**Background**
A specialist maker of multirotor parts sells through dealers to builders of survey and cargo aircraft. These builders want one propulsion unit for the end of each arm: a brushless motor, its speed controller and a position lamp, ready to fit. The maker machines metal and assembles motors by hand. It has no winding machine and can look after only a handful of dedicated tools. Volume is 1,200 units a year.

**Goals**
- Drive a 28 to 30 inch propeller on an aircraft of up to 5 kg take-off mass per rotor.
- Run from a 12-cell pack, 44.4 V nominal and 50.4 V full, and take 30 A and 1,400 W for 180 s.
- Give 1.6 N m lasting and 2.9 N m for 180 s, with an unloaded speed of about 4,440 rpm at 44.4 V.
- Show a lamp downward, with a colour that can be changed without opening the unit.
- Let a dealer change the propeller or the whole unit with hand keys.

**Constraints**
- Arm: carbon tube, 30 mm outside, 1 mm wall, not to be drilled.
- Propeller: hub 5 to 6 mm thick, four M3 holes on a 23 mm circle, 4 mm centre hole.
- Leads run inside the arm to an XT60 supply plug and a three-pin servo plug, and reach at least 500 mm past the unit's end of the tube.
- Cruise load at the propeller face: 50 N of lift and a 2.5 N m bending moment that swings twice a turn.
- Worst load: 100 N and 7 N m together, in any direction round the rotor's axis, without slip or permanent set.
- At most 850 g with leads, 110 mm across the arm and 85 mm high without the propeller.
- Electronics protected to IP45. The unit must keep running in rain and in air up to 40 °C.

**Design reasoning**

**What the propeller asks**

An unloaded 4,440 rpm at 44.4 V is 100 rpm/V, which is also 60/(2π × 100) = 0.095 N m per ampere of supply current at full duty. So 30 A gives about 2.9 N m before iron and bearing losses, and the current and torque targets nearly agree.

The 7 N m moment governs the structure more than the 100 N of lift. It passes through the hub, shaft, bearings, motor foot and pod into the arm. At the end of the tube, 60.8 mm from the rotor's axis, the lift adds 100 × 0.0608 = 6.1 N m, so the root of the arm mount sees about 13 N m.

**Direct drive with many poles**

A 4:1 gearbox would let the motor give only 0.73 N m, but at 17,800 rpm, with gears to lubricate and seal in the rain. I take a flat outrunner that drives the propeller directly.

It has 36 teeth and 42 magnets. With 14 magnets, each pole would carry three times the flux, and the steel ring behind the magnets would need 4.5 mm instead of 1.5 mm. That ring weighs about 69 g and would pass 200 g. The price of 42 poles is frequency: 21 × 4,440/60 = 1,554 Hz. So the stack is forty sheets of 0.25 mm electrical steel, with about half the eddy loss of 0.35 mm sheet.

**Five turns a tooth**

Each phase has twelve coils of five turns in series, in star. Its 60 turns link 2.6 mWb, which gives the 100 rpm/V. Six turns would give about 83. The slot mouth is 2.0 mm, or 1.5 mm between its epoxy coats, and the 1.2 mm wire measures 1.3 mm over its enamel. So it can be wound by hand on the finished stack, one length of wire a phase. Wire of 1.4 mm would fill the mouth.

At 2.9 N m a phase carries about 25 A rms. With about 0.037 ohm a phase, the copper gives off 3 × 25² × 0.037 = 69 W cold. At 22 A/mm² the copper can't hold that heat for 180 s by itself. The stack, the carrier and the air must take it. The motor is therefore open: forty curved vents in the carrier's skirt, and windows between the rotor's spokes.

**Carrying the moment over 13 mm**

Two 6902 bearings, 15 × 28 × 7 mm, sit on either side of a 6 mm step in the 7075 carrier, so their centres are 13 mm apart. The worst moment loads each with 7/0.013 = 540 N, against a static rating of about 2.2 kN. The middle of the stack lies between them, so a small tilt hardly changes the 0.4 mm air gap.

Lift goes from the rotor top to the shaft's head, down the shaft to a retainer, and up through the lower bearing into the step. Three screws off the axis hold the retainer, so neither sense of turning can undo it. A wave washer under the hub preloads both bearings with 47 N, and a shim sets its height.

The aluminium hub is pressed on the steel shaft, 0.035 to 0.045 mm tight, as each shaft's seat is ground to its own hub. Torque doesn't use this joint: it goes from magnets to flux ring to rotor top to propeller screws.

**A pod split at the arm's axis**

The controller lies under the motor, in a pod 86 mm across. A deep cup with a flat lid below would be simple, but the leads would then pass a closed hole. The XT60 plug is 15.6 mm wide and the bulkhead hole 14 × 10 mm, so the harness couldn't go through complete. I split the pod in the plane of the arm's axis instead. The split halves the hole, and the harness drops in with its grommet and plugs on.

A 1 mm silicone cord in a groove 0.75 mm deep seals the split. The pod's ceiling is closed under the shaft: the retainer turns outside it, in a blind well with three gutters to let rain out.

**Gripping a 1 mm carbon wall**

The lower shell runs out into a saddle bored to 30 mm, and a loose cap closes it with four M3 screws. Both have walls of 3 mm, for the load at the saddle's root and the screws' pull on the lugs. If the cap were part of the upper shell, the shells would meet before the tube was gripped. The cap stands 0.8 mm clear of both shells, so all of the screws' pull reaches the tube.

At 0.3 N m each screw pulls about 0.3/(0.2 × 0.003) = 500 N. The four hold 0.15 × 2 × 2,000 × 0.015 = 9 N m of roll against 7 N m.

**Getting the controller's heat out**

Six switches lie under the board with their metal tops on a silicone pad, squeezed to 1.1 mm. Each has about 7 K/W to the aluminium, so about 3 W a switch at the unit's peak gives 22 K. Slots and cross grooves 4 mm deep in the pod's face make the heat sink, with 1.5 mm of metal left above them. There is no separate sink to seal.

Five bought capacitors bear 5 × 4.6 = 23 A of ripple against 16 A at the peak. The switches could carry 60 A; motor, plug and copper set the 30 A limit.

**How 1,200 a year are made**

Die-cast shells would need large dies, draft on the walls and machined sealing faces. The two shells and the cap are milled from 6061 and anodised, which asks for 2.5 mm radii in the pockets' corners. Carrier, rotor top, shaft, flux ring and small round parts start on the lathe.

The tools go where shape or number demands them: a progressive die for 48,000 laminations a year, small moulds for the lens and two grommets, and a cutting die for the pad. Bearings, magnets, washer, plugs and screws are bought.

**Leads without loose ends**

Two 14 AWG leads and a throttle lead, 630 mm long, leave through the arm's grommet. The winding's three ends drop through the carrier into an MR60 plug that floats in a silicone cup. It meets its socket on the board as the shells close. A six-wire ribbon feeds the lamp board, where a Hall switch changes the colour when a magnet is held near.

**Order of assembly and service**

Stack, coat, wind and varnish the stator. Press the bearings into the carrier, clamp the stator on, and fit its plug. Build and balance the rotor, lower it in, shim it and lock the retainer. Screw the motor to the upper shell from inside. Fill the lower shell, close the pod, slide the tube over the harness and clamp it. The propeller goes on last, under its plate.

Clamp and propeller screws take the same 2 mm key. To change bearings, the pod must be opened, because the motor's screws lie inside it.

**Check against the brief**

- *30 A, 1,400 W and 2.9 N m for 180 s; 1.6 N m lasting:* peak torque is missed at full duty, the rest to be tested. By calculation 30 A gives 2.86 N m before iron and bearing losses, so the peak falls slightly short, and the winding's temperature is open. The data sheet must therefore ask for a propeller that reaches the peak at 90% duty or less, where 30 A gives at least 0.0955 × 30/0.90 = 3.2 N m before losses, for about 10% less speed. The buyer has still to agree to that.
- *12-cell pack:* met; 50.4 V is within the capacitors' 63 V and the switches' 100 V.
- *Unloaded speed:* 4,440 rpm by calculation, to be tested.
- *5 kg per rotor:* the 50 N cruise load covers it; thrust with the chosen propeller to be tested.
- *Cruise load:* to be tested. With a 1.5 mm wall I estimate a swing of 76 MPa at the saddle's root against 92 MPa allowed, a thin margin where a crack could drop the aircraft. The stress falls about in step with the wall, so 3 mm brings it to 76 × 1.5/3 = 38 MPa.
- *100 N with 7 N m:* the clamp's hold isn't shown. Its 9 N m against 7 needs friction of 0.15 and the screws' full pull; a quarter less, a common scatter at a set torque, leaves 6.8 N m. The torque must rise as far as the carbon allows, and slip be tested. The saddle takes no set by calculation: its root sees 7 + 6.1 = 13.1 N m, so about 38 × 13.1/2.5 = 199 MPa, and 6061-T6 yields at about 240 MPa. A 1.5 mm wall would see twice as much, and a small spot would yield, with an estimated set of 0.004 mm. The hub's grip when hot rests on the grinding. At 70 °C the loosest H7 on h5 fit would keep under 0.01 mm, and 7 N m needs an estimated 0.014 mm. Cruise needs about 0.005 mm. A seat ground 0.035 to 0.045 mm over the measured bore keeps at least 0.035 − 0.010 = 0.025 mm. The hub's stress at 0.045 mm, beside the propeller's threads, has still to be worked out.
- *Mass:* met, 721 g plus about 40 g of leads against 850 g, to be confirmed on the scales.
- *Size:* met, 98.6 mm of 110 across the arm and 76.9 mm of 85 high.
- *Arm, propeller and plugs:* met. The 30 mm tube stays undrilled. Four M3 x 14 screws on a 23 mm circle, round a 4 mm pin, keep 5 to 6 mm of thread below plate and propeller. The leads reach about 580 mm past the tube's end, against 500.
- *Lamp:* to be tested. It faces downward, but the colour change also needs the controller's firmware, which is no part of this design and must be written before release.
- *Hand keys:* met, with a torque key for the clamp.
- *IP45, rain and 40 °C air:* to be tested. The cord's ends only butt on the arm's grommet, so I would look there first.
- *1,200 a year:* the methods suit the trade, but 36 hand-wound coils a unit are the slowest work, and their time has still to be measured.

The clamp needs a torque key. On a 1.5 mm wall the lugs' roots would begin to yield at an estimated 0.4 N m. A plain key soon passes that, and a bent lug could let the unit turn in flight. I want them to bear 0.6 N m, twice the clamp's present torque. The screws bend the wall, now from 4 mm beyond its middle instead of 3.25 mm, so 3 mm bears about 0.4 × (3/1.5)² × 3.25/4 = 1.3 N m. The carbon must still be tested at 0.6 N m. Strong lugs only pass a plain key's pull on to the 1 mm carbon, so the cap must be marked with the clamp's torque and a preset key packed with the unit. Neither is in the model yet.

Two more points are open. The bearing seats lose their press when warm and rely on retaining compound, whose grip must be proved hot. There is no fuse; the supply plug isolates the unit, and the buyer must say what protects the leads at the pack.

Whatever the hub may need for its stress isn't in the model that follows. That, the carbon's test, the other open points above and the buyer's answers hold up its release.

design.py (build123d, millimetres) builds the pieces and their assembly, and ends with product, the parts list, where each made piece names the folder of its shop programs. Its other words: bodies: what moves as one, the first standing still; joins: how the copies of a body hold; joints: a tree, each at 0 in the pose drawn; flexible: thin and springy; cables: drawn only; order: each copy with the way it comes from, and how far; show: about six seconds of the product at work; stands: false if it is held, hung or bolted down; mounted: what a wall, door or bench holds; prop: only held or worked on; part_of: the larger machine; in_place: wound, tied or threaded where it sits; carries: the load of its use; yearly: how many are made in a year; spec: the ratings, loads, sizes and flows of such a product; drives: what moves each axis; tools: tool points with their payload; tolerances: datums, sizes and fits that matter, by piece. Part 1 of 2:

FILE: design.py
"""Arm-end propulsion unit for multirotors: a 36-slot, 42-pole outrunner on a sealed pod that holds its controller and a lamp.

The controller's switches and capacitors are those of a 60 A bridge. Motor, plug and copper limit the unit to 30 A and 1,400 W, for 180 s.
The pieces are drawn with z up the rotor's axis from the pod's face and x along the arm. UNIT lays the whole on its side.
"""
import functools
import math

from build123d import *


MOTOR_D = 98.6
AXIS_HEIGHT = MOTOR_D / 2  # of the rotor's axis above the floor

# Pod
POD_R = 43
SPLIT = 12.5  # the shells meet in the plane of the arm's axis
WALL_TOP = 19
SEAT, SEAT_R = 36, 30.5  # the motor stands here, on a cone
CONE_SLOPE = (POD_R - SEAT_R) / (SEAT - WALL_TOP)
SHOULDER_ROUND = 4
SLEEVE_R, MOUTH = 16.5, 95
BLEND = 15
RAMP_X, RAMP_R = 47, 18  # the face sweeps up to the sleeve
FACE_CHAMFER = 0.8
ROOM_R, FLOOR, CEILING = 41, 1.5, 32
CONE_WALL, ROOM_ROUND = 1.8, 3
WELL_FLOOR, GUTTER_W, GUTTER_ANGLES = 33.5, 13, (0, 90, 180)  # the rotor's foot turns in a blind well, which three gutters drain to the outside
CORNER = 2.5  # inside corners of pockets
CORD_D, SEAL_W, SEAL_DEPTH, SEAL_LAND, SEAL_BEND = 1, 1.3, 0.75, 0.8, 3  # the cord is squeezed by 25% and fills 80% of its groove
SEAL_R = POD_R - SEAL_LAND - SEAL_W / 2
UPPER_ROOM_R = SEAL_R - SEAL_W / 2 - SEAL_LAND
DOWEL_D, DOWEL_L, DOWEL_SUNK, DOWEL_PRESS, DOWEL_PLAY = 2.5, 6, 3, 0.02, 0.03  # tight in the lower shell, sliding in the upper
DOWEL_PILOT_D, DOWEL_SPARE = 2.3, 0.6  # the drill goes this much deeper than the reamer
DOWELS = [(42.5, side * 15) for side in (1, -1)]
NECK_W, NECK_TOP = 22, 22.5
BULKHEAD, BULKHEAD_T, BULKHEAD_HOLE = 55.5, 3, (14, 10)
SOCKET_END = BULKHEAD + BULKHEAD_T
LEAD_IN = 0.3
COVER_SQUARE, COVER_BOSS_D = 53.4, 7.5
COVER_BORE_D, COVER_BORE_DEPTH, COVER_HOLE_D = 5, 6.5, 2.9  # for ISO 4762 M2.5
COVER_THREAD, COVER_DRILLED = 6.8, 7.7
COVER_SCREWS = [(sx * COVER_SQUARE / 2, sy * COVER_SQUARE / 2) for sx, sy in ((1, 1), (-1, 1), (-1, -1), (1, -1))]

# Clamp, for a standard 30 mm carbon tube: a saddle on the lower shell and a loose cap, both bored to the tube's size
TUBE_D, TUBE_WALL = 30, 1
TUBE_LENGTH = 100  # a piece of the aircraft's arm
ROOT_R, STOP_BORE = 2.3, 24  # the saddle carries the whole unit, so its root is round; the tube stops short of it, on a rim of the upper shell
TUBE_END = SOCKET_END + ROOT_R
SADDLE_R, SADDLE_X = 18, SOCKET_END + 0.5  # saddle and cap are thicker than the sleeve, from a taper over the bulkhead onward
LUG_X, LUG_Y, LUG_W = (73, 86), 20.5, 6.6
LUG_LOW, LUG_HIGH, LUG_HOLE_D = 4, 18.5, 3.2  # M3 below, clear above
CLAMP_GAP = 0.8
CAP_X = TUBE_END + CLAMP_GAP  # the cap begins here and touches neither shell, so that all of the screws' pull reaches the tube
MOUTH_CHAMFER = 0.5
LUGS = [(x, side * LUG_Y) for x in LUG_X for side in (1, -1)]

# Heat sink, cut into the pod's face
SINK_X, SINK_DEPTH = 1.2, 4
SLOTS, SLOT_PITCH, SLOT_W, SLOT_L = 9, 2.9, 1.2, 37.6
GROOVES, GROOVE_PITCH, GROOVE_W = 6, 5.4, 4.2
SINK_W = (SLOTS - 1) * SLOT_PITCH + SLOT_W
SINK_WALL = 1.5
PLATEAU = SINK_DEPTH + SINK_WALL
PAD_L, PAD_W, PAD_T, PAD_CORNER, PAD_SQUEEZE, PAD_TAB_W, PAD_REACH = 40, 12, 1.5, 1, 0.4, 5, 13.2

# Lamp
LENS_X, LENS_L, LENS_W, LENS_PROUD, LENS_ROUND = -32, 29.6, 7, 0.8, 0.4
LENS_PLAY, LENS_FLANGE, LENS_FLANGE_T, LENS_WALL, LENS_DRAFT = 0.1, 0.9, 1.2, 1.6, 1
PRISMS, PRISM_PITCH, PRISM_ROWS, PRISM, PRISM_DEPTH, PRISM_SLOPE = 12, 2, 2.6, 1.8, 0.4, 62

# Boards and what stands on them
FET_L, FET_W, FET_H, FET_PITCH = 6, 5.1, 0.7, 6.6
BOARD_Z = PLATEAU + PAD_T - PAD_SQUEEZE + FET_H
BOARD_T = 1.6
BOARD_TOP = BOARD_Z + BOARD_T
BOARD_R, BOARD_HOLE_D, BOARD_CORNER = 40, 2.2, 1.4
BOARD_BACK, BOARD_FRONT, BOARD_ARM, BOARD_SIDE = -24.5, 34, 21.5, 33.5
LAMP_FRONT = BOARD_BACK - 1
POST_D, POST_THREAD, POST_DRILLED = 5, 4.1, 4.8
BOARD_POSTS = [(sx * 15, sy * 29.5) for sx in (1, -1) for sy in (1, -1)]
LAMP_POSTS = [(-31.5, side * 18.5) for side in (1, -1)]
FETS = [(SINK_X + (k - 2.5) * FET_PITCH, 0) for k in range(6)]
SHUNTS = [(x, 9.8) for x, y in FETS[1::2]]
CAN_D, CAN_H, CAN_BASE, CAN_BASE_H = 10, 12.5, 10.3, 1.2
CANS = [(-5.5, -11.2), (5.7, -11.2), (16.9, -14.8), (28.1, -14.3), (28.1, 14.3)]
SUPPLY_PADS, SUPPLY_HOLE_D = [(24, -5), (24, 5)], 2.5
PHASE_Y, PHASE_PITCH, PHASE_HOLE_D = -22.6, 6.6, 2.8  # MR60 pair, upright: the motor's plug mates as the shells close
MR60_W, MR60_H, MR60_L, MR60_NOSE, MR60_BODY, MR60_WALL, MR60_FLAT = 21, 8.4, 16, 8, 8, 1, 0.8
PHASE_MOUTH = BOARD_TOP + MR60_L
PLUG_BACK = PHASE_MOUTH + MR60_BODY
BOOT_WALL, BOOT_CUP, BOOT_GRIP, PORT_SQUEEZE, PORT_CHAMFER = 1.2, 5, 0.15, 0.6, 0.5
PORT = (MR60_W + 2 * BOOT_WALL, MR60_H + 2 * BOOT_WALL)
GH_PITCH, GH_T, GH_H, GH_NOSE, GH_GRIP, GH_WALL = 1.25, 4.25, 4.2, 3, 3, 0.6  # JST GH plugs and sockets
LAMP_SOCKETS = [(-19.5, 0), (-31.5, 0)]  # on the controller, on the lamp board
THROTTLE_MOUTH = BOARD_FRONT - 0.5
GROMMET_LIP = 1
ARM_SQUEEZE, MOTOR_SQUEEZE = 0.5, 0.25  # of the two grommets, a side
SUPPLY_D, THROTTLE_D, LAMP_LEAD_D = 3.5, 2, 1
LEAD_LENGTH = 630  # drawn only as far as the piece of arm goes
XT60_W, XT60_H, XT60_L, XT60_PITCH, XT60_PIN, XT60_WALL = 15.6, 8, 16, 7.2, 3.5, 0.8
SERVO_W, SERVO_H, SERVO_L, SERVO_PITCH = 8, 2.6, 14, 2.54
LEAD_END = TUBE_END + TUBE_LENGTH - XT60_L - 1
WAY_PITCH = 4
GROMMET_WAYS = (-WAY_PITCH, WAY_PITCH, 0)  # in the arm: plus, minus, throttle

# Carrier
SOLE_R, RIM_LOW, RIM_HIGH, RIM_WALL = 26, 40, 42.5, 1.3
SKIRT_T, WEB_W = 1, 2.4  # a web runs out to the rim between each two groups of vents
VENT_GROUPS, VENT_RADII, VENT_W, VENT_ARC = 10, (38, 40.5, 43, 45.5), 1.2, 30
PILOT_D, PILOT_H, PILOT_PLAY = 32, 1.5, 0.1
FOOT_R, FOOT_BOSS_D, FOOT_THREAD, FOOT_RELIEF_D, FOOT_HOLE_D = 20, 8.4, 8.5, 5, 4.5  # four M4 on a 40 mm circle
CARRIER_FLOOR, RING_WALL, RING_LEDGE, RIB_W = 38.5, 1.4, 0.8, 2
RIB_ANGLES = (45, 135, 225, 315)
LEAD_SLOT = (18, 5.2)
CHANNEL_W, CHANNEL_FLOOR, NOTCH_W, NOTCH_FLOOR = 5, 39.9, 28, 42.8  # the winding's links lie in a channel under the stator, and its ends pass a notch in the ring
DRAIN_R, DRAIN_D, DRAIN_ANGLES = 29.8, 3.3, (30, 120, 210, 300)
KEY_W, KEY_H, KEY_PLAY = 3.2, 1, 0.1
CLAMP_R, CLAMP_BOSS_D, CLAMP_D, CLAMP_T = 30.2, 6, 9, 2
CLAMP_THREAD, CLAMP_DRILLED, CLAMP_HOLE_D, CLAMP_SINK_D = 7, 8.5, 2.9, 5.6  # for ISO 10642 M2.5

# Stator
TEETH, STACK_Z, SHEET_T, SHEETS, BOND = 36, 46.2, 0.25, 40, 0.01  # with the bonding varnish, 96% of the stack is iron
STACK_H = SHEETS * (SHEET_T + BOND)
STACK_TOP = STACK_Z + STACK_H
STATOR_R, TIP_R, YOKE_R, RING_R, STATOR_PLAY = 45.1, 44, 35.4, 33, 0.05
TOOTH_W, SLOT_MOUTH, TOOTH_ROUND = 2.8, 2, 0.3
COAT_T, COAT_R = 0.25, 34.8  # epoxy in the slots and on both ends; ledge, clamps and air gap are masked
WIRE_D, ENAMEL, TURNS, TURN_PITCH, COIL_R, COIL_TAIL = 1.2, 0.05, 5, 1.35, 37.7, 0.3
TURN_R = TOOTH_W / 2 + COAT_T + ENAMEL + WIRE_D / 2
SLEEVED_D, TIP_LINK_R = 1.6, 44.3  # between two pairs of coils, and on to the plug, the wire runs in a PTFE sleeve
LANE_R = RING_R + RING_LEDGE + SLEEVED_D / 2
LANES = [CHANNEL_FLOOR + (k + 0.5) * SLEEVED_D for k in range(3)]  # a level for each phase
FIRST_TOOTH = 250

# Bearings 6902, shaft and retainer
SHAFT_D, BEARING_D, BEARING_W, INNER_RING_D, BALL_D, BALL_PLAY = 15, 28, 7, 19.2, 3.5, 0.03
BALL_R = (SHAFT_D + BEARING_D) / 4
BEARING_LOW, STEP_H, STEP_D = 36.5, 6, 25.5
BEARING_HIGH = BEARING_LOW + BEARING_W + STEP_H
JOURNAL_D, SLIP = SHAFT_D - 0.01, 0.1  # g5: the inner rings slide
WAVE_BORE, WAVE_D, WAVE_T, WAVES, WAVE_FREE, WAVE_FITTED = 15.2, 19.5, 0.25, 3, 1.2, 0.9  # 47 N between the hub and the upper inner ring preload both bearings toward the step
WAVE_TURNS = 3  # nested, so that it springs back from solid when the rotor is pressed down
HUB_LOW = BEARING_HIGH + BEARING_W + WAVE_FITTED
SHAFT_FOOT, SHAFT_STEP, SHAFT_HEAD_D, SHAFT_HEAD_H, SHAFT_BORE, SHAFT_SOLID = 37.5, 58, 17, 1.5, 9, 9
HUB_BORE_D, HUB_PRESS = 15.47, 0.045  # a heavy press: each seat is ground 0.035 to 0.045 over its own hub's measured bore, so that the aluminium hub stays tight on the steel shaft when it is warm
HUB_SEAT_D = HUB_BORE_D + HUB_PRESS
PRESS = 0.03
BEARING_SEAT_D = BEARING_D - 0.015  # N6, with retaining compound
SHIM_T = 0.2  # chosen from 0.1 to 0.5, it sets the wave washer's height, since the retainer seats on the shaft's foot
RETAINER_D, RETAINER_FLANGE, RETAINER_HOLE_D, RETAINER_SINK_D = 19, 1.8, 3.2, 6.72  # for ISO 10642 M3
RETAINER_R, RETAINER_ANGLES, RETAINER_THREAD, RETAINER_DRILLED = 4.2, (0, 120, 240), 5.8, 6.7  # three M3 off the axis, which neither sense of turning can undo
RETAINER_Z = BEARING_LOW - SHIM_T - RETAINER_FLANGE
RETAINER_H = SHAFT_FOOT - RETAINER_Z
EDGE = 0.5
PLUG_D, PLUG_H, PIN_D, PIN_PLAY = 10, 5, 4, 0.04

# Rotor
RING_LOW, BEAD_TOP, RING_TOP, RING_OUT = 43.3, 46.3, 62.3, 49
ROTOR_RIM_TOP = 65.7
AIR_GAP, MAGNETS, MAGNET_T, MAGNET_H, MAGNET_ARC = 0.4, 42, 2, 10.6, 7
RING_IN = STATOR_R + AIR_GAP + MAGNET_T
GLUE, RING_PLAY = 0.03, 0.05  # glue lines behind the magnets and round the rotor top
SKIRT_LOW, SPOKE_LOW = 56.7, 63.2
SKIRT_IN = STATOR_R + AIR_GAP  # flush with the magnets: the skirt passes the teeth at any height
COMB_H, COMB_ARC = 1.5, 7.15  # a pocket for each magnet's end sets the poles' pitch
COMB_LOW = SKIRT_LOW - COMB_H
RING_SCREW_Z, RING_SCREW_HEAD, RING_HOLE_D, RING_SCREW_ANGLES = 59.2, 4, 2.2, (45, 135, 225, 315)
HUB_R, HUB_TOP, HUB_FLAT_R = 15, 68.4, 17
SPOKE_PAIRS, SPOKE_W, SPOKE_SPREAD, WINDOW_IN, WINDOW_OUT = 6, 3.5, 15, 18, 44.2
PROP_R, PROP_THREAD, PROP_DRILLED = 11.5, 7.5, 8.7  # four M3 and four blind M4 on a 23 mm circle
PLATE_D, PLATE_T, PLATE_HOLE_D, PLATE_SINK_D = 32, 3, 3.2, 6.72  # for ISO 10642 M3

UP = (Align.CENTER, Align.CENTER, Align.MIN)
DOWN = (Align.CENTER, Align.CENTER, Align.MAX)
ARM = Axis((0, 0, SPLIT), (1, 0, 0))


def polar(r, angle):
    return r * math.cos(math.radians(angle)), r * math.sin(math.radians(angle))


def outline(*points):
    """A half section in the XZ plane, from its corners."""
    with BuildSketch(Plane.XZ, mode=Mode.PRIVATE) as half:
        with BuildLine():
            Polyline(*points, close=True)
        make_face()
    return half.sketch


def turned(*points):
    with BuildPart(mode=Mode.PRIVATE) as part:
        revolve(outline(*points), Axis.Z)
    return part.part


def corners_at(sketch, *points):
    return [v for v in sketch.vertices() if any(math.dist((v.X, v.Y), p) < 1e-4 for p in points)]


def milled(face):
    """A pocket's outline as the cutter leaves it, with round corners."""
    return Face(face.outer_wire().offset_2d(-CORNER).offset_2d(CORNER))


def skirt_z(r):
    """Height of the carrier's conical underside."""
    return SEAT + (r - SOLE_R) * (RIM_LOW - SEAT) / (MOTOR_D / 2 - SOLE_R)


def cone_z(r):
    """Height of the inside of the upper shell's cone."""
    return WALL_TOP + (POD_R - CONE_WALL - r) / CONE_SLOPE


# ---------------------------------------------------------------- pod

@functools.cache
def pod_skin():
    """The outside of both shells and the clamp cap as one solid."""
    with BuildPart(mode=Mode.PRIVATE) as skin:
        with BuildSketch(Plane.XZ.rotated((0, 0, 180))) as half:
            Polygon((0, -30), (POD_R, -30), (POD_R, WALL_TOP), (SEAT_R, SEAT), (0, SEAT), align=None)
            fillet(corners_at(half, (POD_R, WALL_TOP)), SHOULDER_ROUND)
        revolve(axis=Axis.Z)
        with BuildSketch(Plane.YZ):
            with Locations(Location((0, SPLIT), 270)):
                Circle(SLEEVE_R)
        extrude(amount=MOUTH)
        fillet(skin.edges().filter_by(GeomType.BSPLINE), BLEND)
        with BuildSketch(Plane.XZ) as below:
            Polygon((-60, 0), (-60, -40), (RAMP_X + RAMP_R, -40), (RAMP_X + RAMP_R, 0), align=None)
            fillet(corners_at(below, (RAMP_X + RAMP_R, 0)), RAMP_R)
        extrude(amount=60, both=True, mode=Mode.SUBTRACT)
        rim = [e for e in skin.edges() if e.bounding_box().max.Z < 0.01 and e.bounding_box().max.X < SOCKET_END + 1
               and not (e.geom_type == GeomType.LINE and abs(e.center().Y) < 0.01)]
        chamfer(rim, FACE_CHAMFER)
        revolve(outline((SADDLE_X - SADDLE_R, SPLIT), (SADDLE_X, SPLIT + SADDLE_R), (MOUTH, SPLIT + SADDLE_R), (MOUTH, SPLIT)), ARM)
        for x in LUG_X:
            with BuildSketch(Plane.XY.offset(LUG_LOW)):
                with Locations((x, 0)):
                    SlotCenterToCenter(2 * LUG_Y, LUG_W, rotation=90)
            extrude(amount=LUG_HIGH - LUG_LOW)
            add(lug_roots(x))
    return skin.part


def lug_roots(x):
    """The fillets between a pair of lugs and the saddle with its cap."""
    reach = LUG_W / 2 + CORNER
    with BuildPart(mode=Mode.PRIVATE) as roots:
        with BuildSketch(Plane.XZ):
            with Locations((x, SPLIT + SADDLE_R - 1)):
                Rectangle(2 * reach, CORNER + 1, align=(Align.CENTER, Align.MIN))
            with Locations(*[(x + side * reach, SPLIT + SADDLE_R + CORNER) for side in (1, -1)]):
                Circle(CORNER, mode=Mode.SUBTRACT)
        revolve(axis=ARM)
        with Locations((x, 0, LUG_LOW)):
            Box(4 * reach, 4 * LUG_Y, LUG_HIGH - LUG_LOW, align=UP, mode=Mode.INTERSECT)
    return roots.part


def upper_skin(cap=False):
    """What lies above the split: the upper shell's outside, or the clamp cap's."""
    with BuildPart(mode=Mode.PRIVATE) as skin:
        add(pod_skin())
        split(bisect_by=Plane.XY.offset(SPLIT + CLAMP_GAP * cap), keep=Keep.TOP)
        split(bisect_by=Plane.YZ.offset(CAP_X if cap else TUBE_END), keep=Keep.TOP if cap else Keep.BOTTOM)
    return skin.part


def arm_socket(face):
    """The tube's socket with its lead-in and its round root. Its edges are broken where it meets the face at that height, so that they don't score the carbon."""
    r = TUBE_D / 2
    with BuildPart(mode=Mode.PRIVATE) as socket:
        steps = [(SOCKET_END, 0), (SOCKET_END, r), (MOUTH - MOUTH_CHAMFER, r), (MOUTH + MOUTH_CHAMFER, r + 2 * MOUTH_CHAMFER), (MOUTH + MOUTH_CHAMFER, 0)]
        revolve(outline(*[(x, SPLIT + out) for x, out in steps]), ARM)
        fillet(socket.faces().sort_by(Axis.X)[0].edges(), ROOT_R)
        with BuildSketch(Plane.XY.offset(face)):
            with Locations((SOCKET_END - LEAD_IN, 0)):
                RectangleRounded(MOUTH, TUBE_D + 2 * LEAD_IN, ROOT_R + LEAD_IN, align=(Align.MIN, Align.CENTER))
        extrude(amount=2 * LEAD_IN, both=True, taper=45)
    return socket.part


def bulkhead_hole():
    with BuildSketch(Plane.YZ.offset(BULKHEAD - 1), mode=Mode.PRIVATE) as section:
        with Locations((0, SPLIT)):
            SlotOverall(*BULKHEAD_HOLE)
    return extrude(section.sketch, amount=BULKHEAD_T + 2, mode=Mode.PRIVATE)


def bosses(places, d):
    """Round bosses that run out into the pod's wall."""
    with BuildSketch(mode=Mode.PRIVATE) as plan:
        for x, y in places:
            SlotCenterPoint((1.2 * x, 1.2 * y), (x, y), d)
    return plan.sketch


def room_plan(posts=()):
    with BuildSketch(mode=Mode.PRIVATE) as plan:
        Circle(ROOM_R)
        add(bosses(COVER_SCREWS, COVER_BOSS_D), mode=Mode.SUBTRACT)
        if posts:
            add(bosses(posts, POST_D), mode=Mode.SUBTRACT)
    return milled(plan.faces().sort_by(SortBy.AREA)[-1])


def neck_plan():
    with BuildSketch(mode=Mode.PRIVATE) as plan:
        with Locations((BULKHEAD, 0)):
            RectangleRounded(BULKHEAD - SEAT_R, NECK_W, CORNER, align=(Align.MAX, Align.CENTER))
    return plan.sketch


def plateau_plan():
    with BuildSketch(mode=Mode.PRIVATE) as plan:
        with Locations((SINK_X, 0)):
            RectangleRounded(SLOT_L + 2 * SINK_WALL, SINK_W + 2 * SINK_WALL, SINK_WALL)
    return plan.sketch


def lens_window():
    with BuildSketch(mode=Mode.PRIVATE) as plan:
        with Locations((LENS_X, 0)):
            SlotOverall(LENS_L + 2 * LENS_PLAY, LENS_W + 2 * LENS_PLAY, rotation=90)
    return plan.sketch


def seal_line():
    """The middle of the cord's groove: round the room, inside the cover screws, along the neck and through the bulkhead."""
    with BuildSketch(mode=Mode.PRIVATE) as plan:
        Circle(SEAL_R)
        add(bosses(COVER_SCREWS, COVER_BOSS_D - 2 * (SEAL_R - ROOM_R)), mode=Mode.SUBTRACT)
        with Locations((BULKHEAD + BULKHEAD_T / 2, 0)):
            Rectangle(BULKHEAD, NECK_W + 2 * SEAL_LAND + SEAL_W, align=(Align.MAX, Align.CENTER))
    return Face(plan.face().outer_wire().offset_2d(-SEAL_BEND).offset_2d(SEAL_BEND + CORNER / 2).offset_2d(-CORNER / 2)).outer_wire()


def seal_groove():
    return Face(seal_line().offset_2d(SEAL_W / 2), [seal_line().offset_2d(-SEAL_W / 2)])


def port_plan(more=0):
    """The way of the motor's plug through the ceiling."""
    with BuildSketch(mode=Mode.PRIVATE) as plan:
        with Locations((0, PHASE_Y)):
            SlotOverall(*[size + 2 * more for size in PORT])
    return plan.sketch


def dowel_hole(d, depth):
    """A blind reamed hole that goes down from its origin."""
    r, pilot, drilled = d / 2, DOWEL_PILOT_D / 2, depth + DOWEL_SPARE
    return turned((0, 0), (0, -drilled - pilot * math.tan(math.radians(20))), (pilot, -drilled), (pilot, -depth), (r, -depth), (r, -LEAD_IN), (r + LEAD_IN, 0))


def make_lower_shell():
    with BuildPart() as shell:
        add(pod_skin())
        split(bisect_by=Plane.XY.offset(SPLIT), keep=Keep.BOTTOM)
        # The room, above and below the tops of the boards' posts
        with BuildSketch(Plane.XY.offset(BOARD_Z)):
            add([room_plan(), neck_plan()])
        extrude(amount=SPLIT, mode=Mode.SUBTRACT)
        with BuildSketch(Plane.XY.offset(FLOOR)):
            add([room_plan(LAMP_POSTS), neck_plan()])
            with Locations(*BOARD_POSTS):
                Circle(POST_D / 2, mode=Mode.SUBTRACT)
        extrude(amount=BOARD_Z - FLOOR, mode=Mode.SUBTRACT)
        add([arm_socket(SPLIT), bulkhead_hole()], mode=Mode.SUBTRACT)
        # Heat sink: a plateau inside, slotted and cross-cut from outside
        with BuildSketch(Plane.XY.offset(FLOOR)):
            add(plateau_plan())
        extrude(amount=PLATEAU - FLOOR)
        with BuildSketch():
            with Locations((SINK_X, 0)):
                with GridLocations(0, SLOT_PITCH, 1, SLOTS):
                    SlotOverall(SLOT_L, SLOT_W)
                with GridLocations(GROOVE_PITCH, 0, GROOVES, 1):
                    Rectangle(GROOVE_W, SINK_W - SLOT_W)
        extrude(amount=SINK_DEPTH, mode=Mode.SUBTRACT)
        extrude(lens_window(), amount=FLOOR, mode=Mode.SUBTRACT)
        with Locations(*COVER_SCREWS):
            Cylinder(COVER_BORE_D / 2, COVER_BORE_DEPTH, align=UP, mode=Mode.SUBTRACT)
            Cylinder(COVER_HOLE_D / 2, SPLIT, align=UP, mode=Mode.SUBTRACT)
        with Locations(*[(x, y, SPLIT) for x, y in DOWELS]):
            add(dowel_hole(DOWEL_D - DOWEL_PRESS, DOWEL_SUNK), mode=Mode.SUBTRACT)
        with Locations(*[(x, y, BOARD_Z) for x, y in BOARD_POSTS + LAMP_POSTS]):
            add(tapped(2, 0.4, POST_THREAD, POST_DRILLED), mode=Mode.SUBTRACT)
        with Locations(*[(x, y, LUG_LOW) for x, y in LUGS]):
            Cylinder(3 / 2, SPLIT, align=UP, mode=Mode.SUBTRACT)  # M3
    return shell.part


def tapped(d, pitch, thread, drilled, point=140):
    """A blind tapped hole that goes down from its origin."""
    core = (d - pitch) / 2
    return turned((0, 0), (0, -drilled - core / math.tan(math.radians(point / 2))), (core, -drilled), (core, -thread), (d / 2, -thread), (d / 2, 0))


def upper_room():
    with BuildPart(mode=Mode.PRIVATE) as room:
        with BuildSketch(Plane.XZ) as half:
            bends = (UPPER_ROOM_R, cone_z(UPPER_ROOM_R)), (POD_R - CONE_WALL - (CEILING - WALL_TOP) * CONE_SLOPE, CEILING)
            Polygon((0, 0), (UPPER_ROOM_R, 0), *bends, (0, CEILING), align=None)
            fillet(corners_at(half, *bends), ROOM_ROUND)
        revolve(axis=Axis.Z)
        round_faces = room.faces().filter_by(lambda f: f.geom_type != GeomType.PLANE)
        extrude(bosses(COVER_SCREWS, COVER_BOSS_D + 2 * (ROOM_R - UPPER_ROOM_R)), amount=CEILING, mode=Mode.SUBTRACT)
        fillet([e for e in room.edges(Select.NEW) if e.center().Z > 1 and any(f.distance_to(e @ 0.5) < 1e-3 for f in round_faces)], CORNER)
    return room.part


def make_upper_shell():
    pilot = PILOT_D / 2
    with BuildPart() as shell:
        add(upper_skin())
        add(upper_room(), mode=Mode.SUBTRACT)
        extrude(neck_plan(), amount=NECK_TOP, mode=Mode.SUBTRACT)
        add(bulkhead_hole(), mode=Mode.SUBTRACT)
        # The recess for the grommet's lip leaves the rim that stops the tube
        with BuildSketch(Plane.YZ.offset(SOCKET_END)):
            with Locations((0, SPLIT)):
                Circle(STOP_BORE / 2)
        extrude(amount=ROOT_R, mode=Mode.SUBTRACT)
        extrude(Pos(0, 0, SPLIT) * seal_groove(), amount=SEAL_DEPTH, dir=(0, 0, 1), mode=Mode.SUBTRACT)
        # The well takes the motor's pilot
        add(turned((0, WELL_FLOOR), (pilot, WELL_FLOOR), (pilot, SEAT - LEAD_IN), (pilot + LEAD_IN, SEAT), (0, SEAT)), mode=Mode.SUBTRACT)
        with BuildSketch(Plane.XY.offset(WELL_FLOOR)):
            for angle in GUTTER_ANGLES:
                Rectangle(POD_R, GUTTER_W, rotation=angle, align=(Align.MIN, Align.CENTER))
        extrude(amount=SEAT - WELL_FLOOR, mode=Mode.SUBTRACT)
        with BuildSketch(Plane.XY.offset(CEILING)):
            add(port_plan())
            with Locations(*[polar(FOOT_R, a) for a in RIB_ANGLES]):
                Circle(FOOT_HOLE_D / 2)
        extrude(amount=SEAT - CEILING, mode=Mode.SUBTRACT)
        with BuildSketch(Plane.XY.offset(SEAT)):
            add(port_plan(PORT_CHAMFER))
        extrude(amount=-PORT_CHAMFER, taper=45, mode=Mode.SUBTRACT)
        with Locations(*[(x, y, SPLIT) for x, y in COVER_SCREWS]):
            add(tapped(2.5, 0.45, COVER_THREAD, COVER_DRILLED), rotation=(180, 0, 0), mode=Mode.SUBTRACT)
        with Locations(*[(x, y, SPLIT) for x, y in DOWELS]):
            add(dowel_hole(DOWEL_D + DOWEL_PLAY, DOWEL_L - DOWEL_SUNK + LEAD_IN), rotation=(180, 0, 0), mode=Mode.SUBTRACT)
    return shell.part


def make_clamp_cap():
    with BuildPart() as cap:
        add(upper_skin(cap=True))
        add(arm_socket(SPLIT + CLAMP_GAP), mode=Mode.SUBTRACT)
        with Locations(*LUGS):
            Cylinder(LUG_HOLE_D / 2, LUG_HIGH, align=UP, mode=Mode.SUBTRACT)
    return cap.part


def make_lens():
    with BuildPart() as lens:
        with BuildSketch():
            SlotOverall(LENS_L + 2 * LENS_FLANGE, LENS_W + 2 * LENS_FLANGE)
        extrude(amount=LENS_FLANGE_T, taper=LENS_DRAFT)
        with BuildSketch():
            SlotOverall(LENS_L, LENS_W)
        extrude(amount=-(FLOOR + LENS_PROUD), taper=LENS_DRAFT)
        fillet(lens.faces().sort_by(Axis.Z)[0].edges(), LENS_ROUND)
        with BuildSketch(Plane.XY.offset(LENS_FLANGE_T)):
            SlotOverall(LENS_L - 2 * LENS_WALL, LENS_W - 2 * LENS_WALL)
        extrude(amount=-(LENS_FLANGE_T + FLOOR + LENS_PROUD - LENS_WALL), taper=2 * LENS_DRAFT, mode=Mode.SUBTRACT)
        fillet(lens.faces().filter_by(Plane.XY).sort_by(Axis.Z)[1].edges(), LENS_ROUND)
        with BuildSketch(Plane.XY.offset(-FLOOR - LENS_PROUD)):
            with GridLocations(PRISM_PITCH, PRISM_ROWS, PRISMS, 2):
                Rectangle(PRISM, PRISM)
        extrude(amount=PRISM_DEPTH, taper=PRISM_SLOPE, mode=Mode.SUBTRACT)
    return lens.part


def pad_corners():
    """A strip under the switches, with a tab under each shunt."""
    left, right = SINK_X - PAD_L / 2, SINK_X + PAD_L / 2
    tabs = [(x + side * PAD_TAB_W / 2, y) for x, _ in SHUNTS[::-1] for side, y in ((1, PAD_W / 2), (1, PAD_REACH), (-1, PAD_REACH), (-1, PAD_W / 2))]
    return [(left, -PAD_W / 2), (right, -PAD_W / 2), (right, PAD_REACH), *tabs[2:], (left, PAD_W / 2)]


def make_thermal_pad():
    with BuildPart() as pad:
        with BuildSketch() as plan:
            Polygon(*pad_corners(), align=None)
            fillet(plan.vertices(), PAD_CORNER)
        extrude(amount=PAD_T)
    return pad.part


def grommet(hole, wall, squeeze):
    """Lies in a slot in a wall, with a lip on each side."""
    with BuildPart(mode=Mode.PRIVATE) as part:
        with BuildSketch():
            SlotOverall(*[size + 2 * squeeze for size in hole])
        extrude(amount=wall)
        with BuildSketch(Plane.XY.offset(-GROMMET_LIP), Plane.XY.offset(wall)):
            SlotOverall(*[size + 2 * GROMMET_LIP for size in hole])
        extrude(amount=GROMMET_LIP)
    return part.part


def make_arm_grommet():
    with BuildPart() as part:
        add(grommet(BULKHEAD_HOLE, BULKHEAD_T, ARM_SQUEEZE))
        for x, d in zip(GROMMET_WAYS, (SUPPLY_D, SUPPLY_D, THROTTLE_D)):
            with Locations((x, 0)):
                Hole(d / 2)
    return part.part


def make_motor_grommet():
    """It hangs in the carrier's floor, seals the upper shell's port with its collar, and lets the plug in its cup float to the socket."""
    back, collar = PLUG_BACK - SEAT, SEAT - CEILING - 2 * PORT_SQUEEZE
    with BuildPart() as part:
        add(grommet(LEAD_SLOT, CARRIER_FLOOR - SEAT, MOTOR_SQUEEZE))
        with BuildSketch():
            SlotOverall(*[size + 2 * PORT_SQUEEZE for size in PORT])
        extrude(amount=-collar)
        extrude(part.faces().sort_by(Axis.Z)[0], amount=PORT_SQUEEZE / math.tan(math.radians(30)), taper=30)
        with BuildSketch():
            SlotOverall(*PORT)
        extrude(amount=back - BOOT_CUP)
        with BuildSketch(Plane.XY.offset(back)):
            add(mr60_section(BOOT_GRIP))
        extrude(amount=-BOOT_CUP, mode=Mode.SUBTRACT)
        with GridLocations(PHASE_PITCH, 0, 3, 1):
            Hole(SLEEVED_D / 2)
    return part.part


def make_controller_board():
    with BuildPart() as board:
        with BuildSketch() as plan:
            with Locations((BOARD_BACK, 0)):
                Rectangle(BOARD_FRONT - BOARD_BACK, 2 * BOARD_ARM, align=(Align.MIN, Align.CENTER))
            Rectangle(2 * BOARD_ARM, 2 * BOARD_SIDE)
            fillet(plan.vertices(), BOARD_CORNER)
            with Locations(*BOARD_POSTS):
                Circle(BOARD_HOLE_D / 2, mode=Mode.SUBTRACT)
            with Locations(*SUPPLY_PADS):
                Circle(SUPPLY_HOLE_D / 2, mode=Mode.SUBTRACT)
            with Locations((0, PHASE_Y)):
                with GridLocations(PHASE_PITCH, 0, 3, 1):
                    Circle(PHASE_HOLE_D / 2, mode=Mode.SUBTRACT)
        extrude(amount=BOARD_T)
    return board.part


def make_lamp_board():
    with BuildPart() as board:
        with BuildSketch() as plan:
            Circle(BOARD_R)
            with Locations((LAMP_FRONT, 0)):
                Rectangle(BOARD_R, 2 * BOARD_ARM, align=(Align.MAX, Align.CENTER), mode=Mode.INTERSECT)
            fillet(plan.vertices().filter_by(lambda v: abs(v.Y) > 1), BOARD_CORNER)
            with Locations(*LAMP_POSTS):
                Circle(BOARD_HOLE_D / 2, mode=Mode.SUBTRACT)
        extrude(amount=BOARD_T)
    return board.part


# ---------------------------------------------------------------- stator

def carrier_blank():
    """The carrier as it leaves the lathe."""
    rim, bore, pilot = MOTOR_D / 2, BEARING_SEAT_D / 2, PILOT_D / 2 - PILOT_PLAY / 2
    low, step = SEAT - PILOT_H, BEARING_LOW + BEARING_W
    return turned((bore + LEAD_IN, low), (pilot - LEAD_IN, low), (pilot, low + LEAD_IN), (pilot, SEAT), (SOLE_R, SEAT), (rim, RIM_LOW),
                  (rim, RIM_HIGH - LEAD_IN), (rim - LEAD_IN, RIM_HIGH), (RING_R + RING_LEDGE, RIM_HIGH), (RING_R + RING_LEDGE, STACK_Z), (RING_R, STACK_Z),
                  (RING_R, STACK_TOP - LEAD_IN), (RING_R - LEAD_IN, STACK_TOP), (bore + LEAD_IN, STACK_TOP), (bore, STACK_TOP - LEAD_IN), (bore, BEARING_HIGH),
                  (STEP_D / 2, BEARING_HIGH), (STEP_D / 2, step), (bore, step), (bore, low + LEAD_IN))


def carrier_trough():
    """One of the hollows under the coils, between two webs; it leaves a thin skirt for the vents."""
    inner, outer, span = RING_R + RING_LEDGE, MOTOR_D / 2 - RIM_WALL, 360 / VENT_GROUPS
    with BuildPart(mode=Mode.PRIVATE) as trough:
        revolve(outline((inner, skirt_z(inner) + SKIRT_T), (outer, skirt_z(outer) + SKIRT_T), (outer, STACK_Z), (inner, STACK_Z)), Axis.Z, span)
        for angle in (0, span):
            Box(MOTOR_D, WEB_W, STACK_TOP, rotation=(0, 0, angle), align=UP, mode=Mode.SUBTRACT)
        fillet(trough.edges().filter_by(lambda edge: edge.center().Z < STACK_Z - 1), CORNER)
    return trough.part


def carrier_pocket():
    """One of the four pockets between the ribs."""
    with BuildSketch(mode=Mode.PRIVATE) as plan:
        Circle(RING_R - RING_WALL)
        Circle(PILOT_D / 2, mode=Mode.SUBTRACT)
        for angle in RIB_ANGLES:
            Rectangle(RING_R, RIB_W, rotation=angle, align=(Align.MIN, Align.CENTER), mode=Mode.SUBTRACT)
            with Locations(polar(FOOT_R, angle)):
                Circle(FOOT_BOSS_D / 2, mode=Mode.SUBTRACT)
            with Locations(polar(CLAMP_R, angle)):
                Circle(CLAMP_BOSS_D / 2, mode=Mode.SUBTRACT)
    return milled(plan.faces().sort_by(Axis.Y)[-1])


def make_carrier():
    with BuildPart() as carrier:
        add(carrier_blank())
        with PolarLocations(0, VENT_GROUPS):
            add(carrier_trough(), mode=Mode.SUBTRACT)
        with BuildSketch(Plane.XY.offset(CARRIER_FLOOR)):
            with PolarLocations(0, len(RIB_ANGLES)):
                add(carrier_pocket())
        extrude(amount=STACK_TOP, mode=Mode.SUBTRACT)
        with BuildSketch(Plane.XY.offset(SEAT)):
            for k in range(VENT_GROUPS):
                for r in VENT_RADII:
                    with BuildLine(mode=Mode.PRIVATE):
                        way = CenterArc((0, 0), r, (k + 0.5) * 360 / VENT_GROUPS - VENT_ARC / 2, VENT_ARC)
                    SlotArc(way, VENT_W)
            with Locations((0, PHASE_Y)):
                SlotOverall(*LEAD_SLOT)
            with Locations(*[polar(DRAIN_R, a) for a in DRAIN_ANGLES]):
                Circle(DRAIN_D / 2)
        extrude(amount=RIM_HIGH - SEAT, mode=Mode.SUBTRACT)
        with BuildSketch(Plane.XY.offset(CHANNEL_FLOOR)):
            Circle(RING_R + RING_LEDGE + CHANNEL_W)
            Circle(RING_R + RING_LEDGE, mode=Mode.SUBTRACT)
        extrude(amount=STACK_H, mode=Mode.SUBTRACT)
        with Locations((0, PHASE_Y, NOTCH_FLOOR)):
            Box(NOTCH_W, RING_R, STACK_TOP, align=(Align.CENTER, Align.MAX, Align.MIN), mode=Mode.SUBTRACT)
        with Locations((-RING_R, 0, STACK_Z)):
            Box(4 * RING_WALL, KEY_W + KEY_PLAY, STACK_H, align=UP, mode=Mode.SUBTRACT)
        with Locations(*[(*polar(FOOT_R, a), SEAT) for a in RIB_ANGLES]):
            Cylinder(4 / 2, FOOT_THREAD, align=UP, mode=Mode.SUBTRACT)  # M4
            with Locations((0, 0, FOOT_THREAD)):
                Cylinder(FOOT_RELIEF_D / 2, STACK_TOP, align=UP, mode=Mode.SUBTRACT)
        with Locations(*[(*polar(CLAMP_R, a), STACK_TOP) for a in RIB_ANGLES]):
            add(tapped(2.5, 0.45, CLAMP_THREAD, CLAMP_DRILLED), mode=Mode.SUBTRACT)
    return carrier.part


def stator_slot():
    """The slot between two teeth, lying along x and open to the outside."""
    half = 180 / TEETH
    flank = lambda r: Vector(r, -TOOTH_W / 2).rotate(Axis.Z, half)
    root, tip = flank(YOKE_R), flank(TIP_R)
    mouth = tip.X + (tip.Y - SLOT_MOUTH / 2) * math.tan(math.radians(half))
    side = [(root.X, root.Y), (tip.X, tip.Y), (mouth, SLOT_MOUTH / 2), (STATOR_R + 1, SLOT_MOUTH / 2)]
    return [(x, -y) for x, y in side] + side[::-1]


def lamination_plan():
    with BuildSketch(mode=Mode.PRIVATE) as slot:
        Polygon(*stator_slot(), align=None)
        fillet(corners_at(slot, *stator_slot()[:2], *stator_slot()[-2:]), TOOTH_ROUND)
    with BuildSketch(mode=Mode.PRIVATE) as plan:
        Circle(STATOR_R)
        Circle(RING_R + STATOR_PLAY, mode=Mode.SUBTRACT)
        with Locations((-RING_R, 0)):
            Rectangle(2 * KEY_H, KEY_W)
        with PolarLocations(0, TEETH, 180 / TEETH):
            add(slot.sketch, mode=Mode.SUBTRACT)
    return plan.sketch


def make_stator_lamination():
    with BuildPart() as sheet:
        extrude(lamination_plan(), amount=SHEET_T, dir=(0, 0, 1))
    return sheet.part


def make_slot_insulation():
    """The epoxy that is fused onto the bonded stack."""
    with BuildPart() as coat:
        with BuildSketch(mode=Mode.PRIVATE) as slot:
            Polygon(*stator_slot(), align=None)
            offset(amount=-COAT_T, kind=Kind.INTERSECTION)
        with BuildSketch(Plane.XY.offset(-COAT_T)):
            Circle(STATOR_R)
            Circle(COAT_R, mode=Mode.SUBTRACT)
            with PolarLocations(0, TEETH, 180 / TEETH):
                add(slot.sketch, mode=Mode.SUBTRACT)
        extrude(amount=STACK_H + 2 * COAT_T)
        extrude(lamination_plan(), amount=STACK_H, dir=(0, 0, 1), mode=Mode.SUBTRACT)
    return coat.part


def coil_end(last, hand=1):
    """Where the wire comes onto a tooth at its root, or leaves it at its tip."""
    return Vector(COIL_R + last * (TURNS - 1) * TURN_PITCH, hand * (2 * last - 1) * TURN_R, STACK_H + COIL_TAIL)


def make_coil():
    with BuildPart() as coil:
        with BuildLine() as wire:
            start = coil_end(0)
            for k in range(TURNS):
                x = COIL_R + k * TURN_PITCH
                end = Vector(x, TURN_R, STACK_H) if k < TURNS - 1 else coil_end(1)
                Line(start, (x, -TURN_R, 0))
                ThreePointArc((x, -TURN_R, 0), (x, 0, -TURN_R), (x, TURN_R, 0))
                Line((x, TURN_R, 0), end)
                if k < TURNS - 1:
                    start = Vector(x + TURN_PITCH, -TURN_R, STACK_H)
                    TangentArc(end, start, tangent=(0, 0, 1))
        with BuildSketch(Plane(coil_end(0))):
            Circle(WIRE_D / 2)
        sweep(path=wire.wire())
    return coil.part


def make_reverse_coil():
    """Every second pair of teeth is wound the other way round."""
    with BuildPart() as coil:
        add(make_coil())
        mirror(about=Plane.XZ, mode=Mode.REPLACE)
    return coil.part


def make_stator_clamp():
    with BuildPart() as clamp:
        Cylinder(CLAMP_D / 2, CLAMP_T, align=UP)
        chamfer(clamp.edges().group_by(Axis.Z)[-1], LEAD_IN)
        with Locations((0, 0, CLAMP_T)):
            CounterSinkHole(CLAMP_HOLE_D / 2, CLAMP_SINK_D / 2, counter_sink_angle=90)
    return clamp.part


# ---------------------------------------------------------------- rotor

def rotor_top_blank():
    """The rotor top as it leaves the lathe."""
    rim, bore, seat, skirt = MOTOR_D / 2, HUB_BORE_D / 2, SHAFT_HEAD_D / 2 + SLIP / 2, RING_IN - RING_PLAY
    return turned((bore, HUB_LOW), (SKIRT_IN, HUB_LOW), (SKIRT_IN, COMB_LOW), (skirt - LEAD_IN, COMB_LOW), (skirt, COMB_LOW + LEAD_IN), (skirt, RING_TOP),
                  (rim - LEAD_IN, RING_TOP), (rim, RING_TOP + LEAD_IN), (rim, ROTOR_RIM_TOP), (HUB_FLAT_R, HUB_TOP), (seat, HUB_TOP), (seat, HUB_TOP - SHAFT_HEAD_H),
                  (bore + LEAD_IN, HUB_TOP - SHAFT_HEAD_H), (bore, HUB_TOP - SHAFT_HEAD_H - LEAD_IN))


def sector(inner, outer, height, arc):
    """A piece of a ring that stands on z = 0, with its middle on the x axis."""
    with BuildPart(mode=Mode.PRIVATE) as part:
        revolve(outline((inner, 0), (outer, 0), (outer, height), (inner, height)).rotate(Axis.Z, -arc / 2), Axis.Z, arc)
    return part.part


def rotor_windows():
    """The windows between the forked spokes."""
    with BuildSketch(mode=Mode.PRIVATE) as plan:
        Circle(WINDOW_OUT)
        Circle(WINDOW_IN, mode=Mode.SUBTRACT)
        for k in range(SPOKE_PAIRS):
            for side in (1, -1):
                root, end = (Vector(polar(r, k * 360 / SPOKE_PAIRS + a)) for r, a in ((HUB_R, 0), (RING_IN, side * SPOKE_SPREAD)))
                SlotCenterPoint(tuple((root + end) / 2)[:2], tuple(end)[:2], SPOKE_W, mode=Mode.SUBTRACT)
    return [milled(window) for window in plan.faces()]


def make_rotor_top():
    with BuildPart() as top:
        add(rotor_top_blank())
        with BuildSketch():
            Circle(SKIRT_IN)
            Circle(HUB_R, mode=Mode.SUBTRACT)
        extrude(amount=SPOKE_LOW, mode=Mode.SUBTRACT)
        with BuildSketch():
            add(rotor_windows())
            with PolarLocations(PROP_R, 4):
                Circle(3 / 2)  # M3
        extrude(amount=HUB_TOP, mode=Mode.SUBTRACT)
        with Locations((0, 0, HUB_TOP)):
            with PolarLocations(PROP_R, 4, 45):
                add(tapped(4, 0.7, PROP_THREAD, PROP_DRILLED, point=118), mode=Mode.SUBTRACT)
        with Locations((0, 0, COMB_LOW)):
            with PolarLocations(0, MAGNETS):
                add(sector(STATOR_R, RING_OUT, COMB_H, COMB_ARC), mode=Mode.SUBTRACT)
        with Locations(*ring_screws()):
            Cylinder(2 / 2, RING_OUT - SKIRT_IN + 1, align=DOWN, mode=Mode.SUBTRACT)  # M2
    return top.part


def ring_screws():
    return [Rot(0, 0, a) * Pos(RING_OUT, 0, RING_SCREW_Z) * Rot(0, 90, 0) for a in RING_SCREW_ANGLES]


def make_flux_ring():
    rim = MOTOR_D / 2
    with BuildPart() as ring:
        add(turned((RING_IN + LEAD_IN, RING_LOW), (rim - LEAD_IN, RING_LOW), (rim, RING_LOW + LEAD_IN), (rim, BEAD_TOP - (rim - RING_OUT)), (RING_OUT, BEAD_TOP),
                   (RING_OUT, RING_TOP), (RING_IN + LEAD_IN, RING_TOP), (RING_IN, RING_TOP - LEAD_IN), (RING_IN, RING_LOW + LEAD_IN)))
        with Locations(*ring_screws()):
            CounterSinkHole(RING_HOLE_D / 2, RING_SCREW_HEAD / 2, depth=3, counter_sink_angle=90)  # for DIN 7991 M2
    return ring.part


def make_rotor_magnet():
    with BuildPart() as magnet:
        add(sector(RING_IN - MAGNET_T, RING_IN - GLUE, MAGNET_H, MAGNET_ARC))
    return magnet.part


def make_shaft():
    r, seat, head, neck, floor = JOURNAL_D / 2, HUB_SEAT_D / 2, SHAFT_HEAD_D / 2, HUB_TOP - SHAFT_HEAD_H, SHAFT_FOOT + SHAFT_SOLID
    with BuildPart() as shaft:
        add(turned((0, SHAFT_FOOT), (r - EDGE, SHAFT_FOOT), (r, SHAFT_FOOT + EDGE), (r, SHAFT_STEP), (seat, SHAFT_STEP + EDGE), (seat, neck),
                   (head, neck), (head, HUB_TOP - LEAD_IN), (head - LEAD_IN, HUB_TOP),
                   (PLUG_D / 2 + LEAD_IN, HUB_TOP), (PLUG_D / 2, HUB_TOP - LEAD_IN), (PLUG_D / 2, HUB_TOP - PLUG_H), (SHAFT_BORE / 2, HUB_TOP - PLUG_H),
                   (SHAFT_BORE / 2, floor + SHAFT_BORE / 2 * math.tan(math.radians(20))), (0, floor)))
        with Locations(*[(*polar(RETAINER_R, a), SHAFT_FOOT) for a in RETAINER_ANGLES]):
            add(tapped(3, 0.5, RETAINER_THREAD, RETAINER_DRILLED, point=118), rotation=(180, 0, 0), mode=Mode.SUBTRACT)
    return shaft.part


def make_locating_pin():
    plug, pin, top = (PLUG_D + PRESS) / 2, (PIN_D - PIN_PLAY) / 2, PLUG_H + PLATE_T
    with BuildPart() as part:
        add(turned((0, 0), (plug - LEAD_IN, 0), (plug, LEAD_IN), (plug, PLUG_H), (pin, PLUG_H), (pin, top - LEAD_IN), (pin - LEAD_IN, top), (0, top)))
    return part.part


def make_retainer():
    """Its spigot centres the shim, and itself in the lower bearing."""
    r, spigot = RETAINER_D / 2, (SHAFT_D - SLIP) / 2
    with BuildPart() as retainer:
        add(turned((0, 0), (r - LEAD_IN, 0), (r, LEAD_IN), (r, RETAINER_FLANGE), (spigot, RETAINER_FLANGE), (spigot, RETAINER_H - LEAD_IN), (spigot - LEAD_IN, RETAINER_H), (0, RETAINER_H)))
        with Locations(*[Pos(*polar(RETAINER_R, a)) * Rot(180, 0, 0) for a in RETAINER_ANGLES]):
            CounterSinkHole(RETAINER_HOLE_D / 2, RETAINER_SINK_D / 2, counter_sink_angle=90)
    return retainer.part


def make_propeller_plate():
    with BuildPart() as plate:
        Cylinder(PLATE_D / 2, PLATE_T, align=UP)
        Hole(PIN_D / 2 + SLIP / 2)
        chamfer(plate.edges().filter_by(GeomType.CIRCLE), LEAD_IN)
        with Locations((0, 0, PLATE_T)):
            with PolarLocations(PROP_R, 4):
                CounterSinkHole(PLATE_HOLE_D / 2, PLATE_SINK_D / 2, counter_sink_angle=90)
    return plate.part


# ---------------------------------------------------------------- bought parts

def screw(d, length, head, key):
    """head: its outline from the shank to the rim of the top face; key: the socket's size across flats."""
    top = head[-1][1]
    with BuildPart() as part:
        add(turned((0, -length), (0.4 * d, -length), (d / 2, 0.1 * d - length), *head, (0, top)))
        with BuildSketch(Plane.XY.offset(top)):
            RegularPolygon(key / 2, 6, major_radius=False)
        extrude(amount=-0.42 * d, mode=Mode.SUBTRACT)
    return part.part


def cap_screw(d, length, across, key):
    return screw(d, length, [(d / 2, 0), (across / 2, 0), (across / 2, 0.9 * d), (across / 2 - 0.1 * d, d)], key)


def button_screw(d, length, across, key):
    return screw(d, length, [(d / 2, 0), (across / 2, 0), (across / 2, 0.08 * d), (0.44 * across, 0.26 * d), (0.34 * across, 0.44 * d), (0.23 * across, 0.55 * d)], key)


def sunk_screw(d, length, across, key):
    return screw(d, length, [(d / 2, (d - across) / 2), (across / 2, 0)], key)


def ring(bore, outside, width):
    with BuildPart() as part:
        Cylinder(outside / 2, width, align=UP)
        Hole(bore / 2)
    return part.part


def make_bearing_outer_ring():
    with BuildPart() as outer:
        add(ring(INNER_RING_D + 0.5, BEARING_D, BEARING_W))
        chamfer(outer.edges().filter_by(GeomType.CIRCLE).group_by(SortBy.RADIUS)[-1], LEAD_IN)
        with Locations((0, 0, 0), (0, 0, BEARING_W)):
            Cylinder(STEP_D / 2 - 0.5, 0.6, mode=Mode.SUBTRACT)  # the shields lie back
        with Locations((0, 0, BEARING_W / 2)):
            Torus(BALL_R, BALL_D / 2)
    return outer.part


def make_bearing_inner_ring():
    with BuildPart() as inner:
        add(ring(SHAFT_D, INNER_RING_D, BEARING_W))
        with Locations((0, 0, BEARING_W / 2)):
            Torus(BALL_R, BALL_D / 2 + BALL_PLAY, mode=Mode.SUBTRACT)
    return inner.part

def make_wave_washer():
    """At its free height."""
    solid = WAVE_TURNS * WAVE_T  # its nested turns are drawn as one
    swing, count = (WAVE_FREE - solid) / 2, 12 * WAVES
    rims = [Edge.make_spline([Vector(*polar(d / 2, 360 * k / count), swing * (1 - math.cos(2 * math.pi * WAVES * k / count))) for k in range(count)], periodic=True,
                             parameters=list(range(count + 1))) for d in (WAVE_BORE, WAVE_D)]
    with BuildPart() as washer:
        add(Solid.extrude(Face.make_surface_from_curves(*rims), Vector(0, 0, solid)))
    return washer.part


def make_dowel():
    with BuildPart() as pin:
        Cylinder(DOWEL_D / 2, DOWEL_L, align=UP)
        chamfer(pin.edges().filter_by(GeomType.CIRCLE), DOWEL_D / 10)
    return pin.part


def make_shell_seal():
    """Both ends of the cord butt on the arm's grommet."""
    way = seal_line()
    with BuildPart() as cord:
        with BuildSketch(Plane(way @ 0, z_dir=way % 0)):
            Circle(CORD_D / 2)
        sweep(path=way)
        with Locations((BULKHEAD, 0)):
            Box(4 * BULKHEAD_T, BULKHEAD_HOLE[0], 2 * CORD_D, mode=Mode.SUBTRACT)
    return cord.part


def make_mosfet():
    with BuildPart() as fet:
        Box(FET_W, FET_L, FET_H, align=DOWN)
    return fet.part


def make_bulk_capacitor():
    with BuildPart() as can:
        Cylinder(CAN_D / 2, CAN_H, align=UP)
        fillet(can.edges().sort_by(Axis.Z)[-1], 0.6)
        Box(CAN_BASE, CAN_BASE, CAN_BASE_H, align=UP)
    return can.part


def keyed(width, height):
    """A plug's section, with two corners cut so that it goes in one way only."""
    with BuildSketch(mode=Mode.PRIVATE) as section:
        Rectangle(width, height)
        chamfer(section.vertices().group_by(Axis.Y)[-1], height / 5)
    return section.sketch


def socket(width, height, length, nose, wall):
    """Its mouth is at z = 0 and opens upward."""
    with BuildPart() as part:
        Box(width, height, length, align=DOWN)
        extrude(keyed(width - 2 * wall, height - 2 * wall), amount=-nose, mode=Mode.SUBTRACT)
    return part.part


def plug(width, height, length, nose, wall):
    with BuildPart() as part:
        extrude(keyed(width, height), amount=length)
        extrude(keyed(width - 2 * wall, height - 2 * wall), amount=-nose)
    return part.part


def mr60_section(less=0):
    """Round at one end and flattened at the other, so that it goes in one way only."""
    with BuildSketch(mode=Mode.PRIVATE) as section:
        SlotOverall(MR60_W - 2 * less, MR60_H - 2 * less)
        with Locations((MR60_W / 2 - less - MR60_FLAT, 0)):
            Rectangle(MR60_H, MR60_H, align=(Align.MIN, Align.CENTER), mode=Mode.SUBTRACT)
    return section.sketch


def make_phase_socket():
    with BuildPart() as part:
        extrude(mr60_section(), amount=-MR60_L)
        extrude(mr60_section(MR60_WALL), amount=-MR60_NOSE, mode=Mode.SUBTRACT)
        chamfer(part.faces().sort_by(Axis.Z)[-1].inner_wires()[0].edges(), EDGE)
    return part.part


def make_phase_plug():
    with BuildPart() as part:
        extrude(mr60_section(), amount=MR60_BODY)
        extrude(mr60_section(MR60_WALL), amount=-MR60_NOSE)
        chamfer(part.faces().sort_by(Axis.Z)[0].edges(), EDGE)
    return part.part


def gh_width(pins):
    return (pins - 1) * GH_PITCH + 4.5


def make_supply_plug():
    with BuildPart() as part:
        extrude(keyed(XT60_W, XT60_H), amount=XT60_L)
        with BuildSketch(Plane.XY.offset(XT60_L)):
            add(keyed(XT60_W - 2 * XT60_WALL, XT60_H - 2 * XT60_WALL))
            with GridLocations(XT60_PITCH, 0, 2, 1):
                Circle(XT60_PIN / 2, mode=Mode.SUBTRACT)
        extrude(amount=-XT60_L / 2, mode=Mode.SUBTRACT)
    return part.part


def make_servo_plug():
    with BuildPart() as part:
        extrude(keyed(SERVO_W, SERVO_H), amount=SERVO_L)
        with Locations((0, 0, SERVO_L)):
            with GridLocations(SERVO_PITCH, 0, 3, 1):
                Box(1, 1, 6, align=DOWN, mode=Mode.SUBTRACT)
    return part.part


# ---------------------------------------------------------------- assembly

UNIT = Pos(0, 0, AXIS_HEIGHT) * Rot(-90, 0, 0)
OVER = Rot(180, 0, 0)
ALONG_ARM = Location(Plane.YZ)


def at(x, y, z):
    return UNIT * Pos(x, y, z)


def turn(angle, z):
    return UNIT * Rot(0, 0, angle) * Pos(0, 0, z)


def on_tooth(tooth):
    """A coil's place in the unit, with its ends downward."""
    return Rot(0, 0, FIRST_TOOTH + tooth * 360 / TEETH) * Pos(0, 0, STACK_TOP) * OVER


def hand(tooth):
    return -1 if tooth // 2 % 2 else 1


if __name__ == "__main__":
    lamination, coil, reverse_coil, magnet, stator_clamp = make_stator_lamination(), make_coil(), make_reverse_coil(), make_rotor_magnet(), make_stator_clamp()
    outer_ring, inner_ring = make_bearing_outer_ring(), make_bearing_inner_ring()
    mosfet, capacitor, dowel = make_mosfet(), make_bulk_capacitor(), make_dowel()
    cover_screw, clamp_screw, motor_screw, board_screw = cap_screw(2.5, 12, 4.5, 2), button_screw(3, 12, 5.7, 2), cap_screw(4, 12, 7, 3), cap_screw(2, 5, 3.8, 1.5)
    stator_screw, ring_screw, propeller_screw = sunk_screw(2.5, 8, 5.6, 1.5), sunk_screw(2, 4, RING_SCREW_HEAD, 1.3), sunk_screw(3, 14, 6.72, 2)
    retainer_screw = sunk_screw(3, 8, RETAINER_SINK_D, 2)
    lamp_socket, lamp_plug = socket(gh_width(6), GH_T, GH_H, GH_NOSE, GH_WALL), plug(gh_width(6), GH_T, GH_GRIP, GH_NOSE, GH_WALL)
    throttle_place = at(THROTTLE_MOUTH, 0, BOARD_TOP + GH_T / 2) * ALONG_ARM
    lamp_places = [at(x, y, BOARD_TOP + GH_H) * Rot(0, 0, 90) for x, y in LAMP_SOCKETS]
    assembly = Compound(children=[
        UNIT * make_lower_shell(),  # Lower shell-1
        UNIT * make_upper_shell(),  # Upper shell-1
        UNIT * make_clamp_cap(),  # Clamp cap-1
        at(0, 0, SPLIT + SEAL_DEPTH - CORD_D / 2) * make_shell_seal(),  # Shell seal-1
        *[at(x, y, SPLIT - DOWEL_SUNK) * dowel for x, y in DOWELS],  # Dowel
        *[at(x, y, COVER_BORE_DEPTH) * OVER * cover_screw for x, y in COVER_SCREWS],  # Cover screw
        *[at(x, y, LUG_HIGH) * clamp_screw for x, y in LUGS],  # Clamp screw
        at(TUBE_END, 0, SPLIT) * ALONG_ARM * ring(TUBE_D - 2 * TUBE_WALL, TUBE_D, TUBE_LENGTH),  # Arm tube-1
        at(LENS_X, 0, FLOOR) * Rot(0, 0, 90) * make_lens(),  # Lens-1
        at(0, 0, BOARD_Z) * make_lamp_board(),  # Lamp board-1
        at(0, 0, PLATEAU) * make_thermal_pad(),  # Thermal pad-1
        at(0, 0, BOARD_Z) * make_controller_board(),  # Controller board-1
        *[at(x, y, BOARD_TOP) * board_screw for x, y in BOARD_POSTS + LAMP_POSTS],  # Board screw
        *[at(x, y, BOARD_Z) * mosfet for x, y in FETS],  # MOSFET
        *[at(x, y, BOARD_TOP) * capacitor for x, y in CANS],  # Bulk capacitor
        at(0, PHASE_Y, PHASE_MOUTH) * make_phase_socket(),  # Phase socket-1
        at(0, PHASE_Y, PHASE_MOUTH) * make_phase_plug(),  # Phase plug-1
        *[place * lamp_socket for place in lamp_places],  # Lamp socket
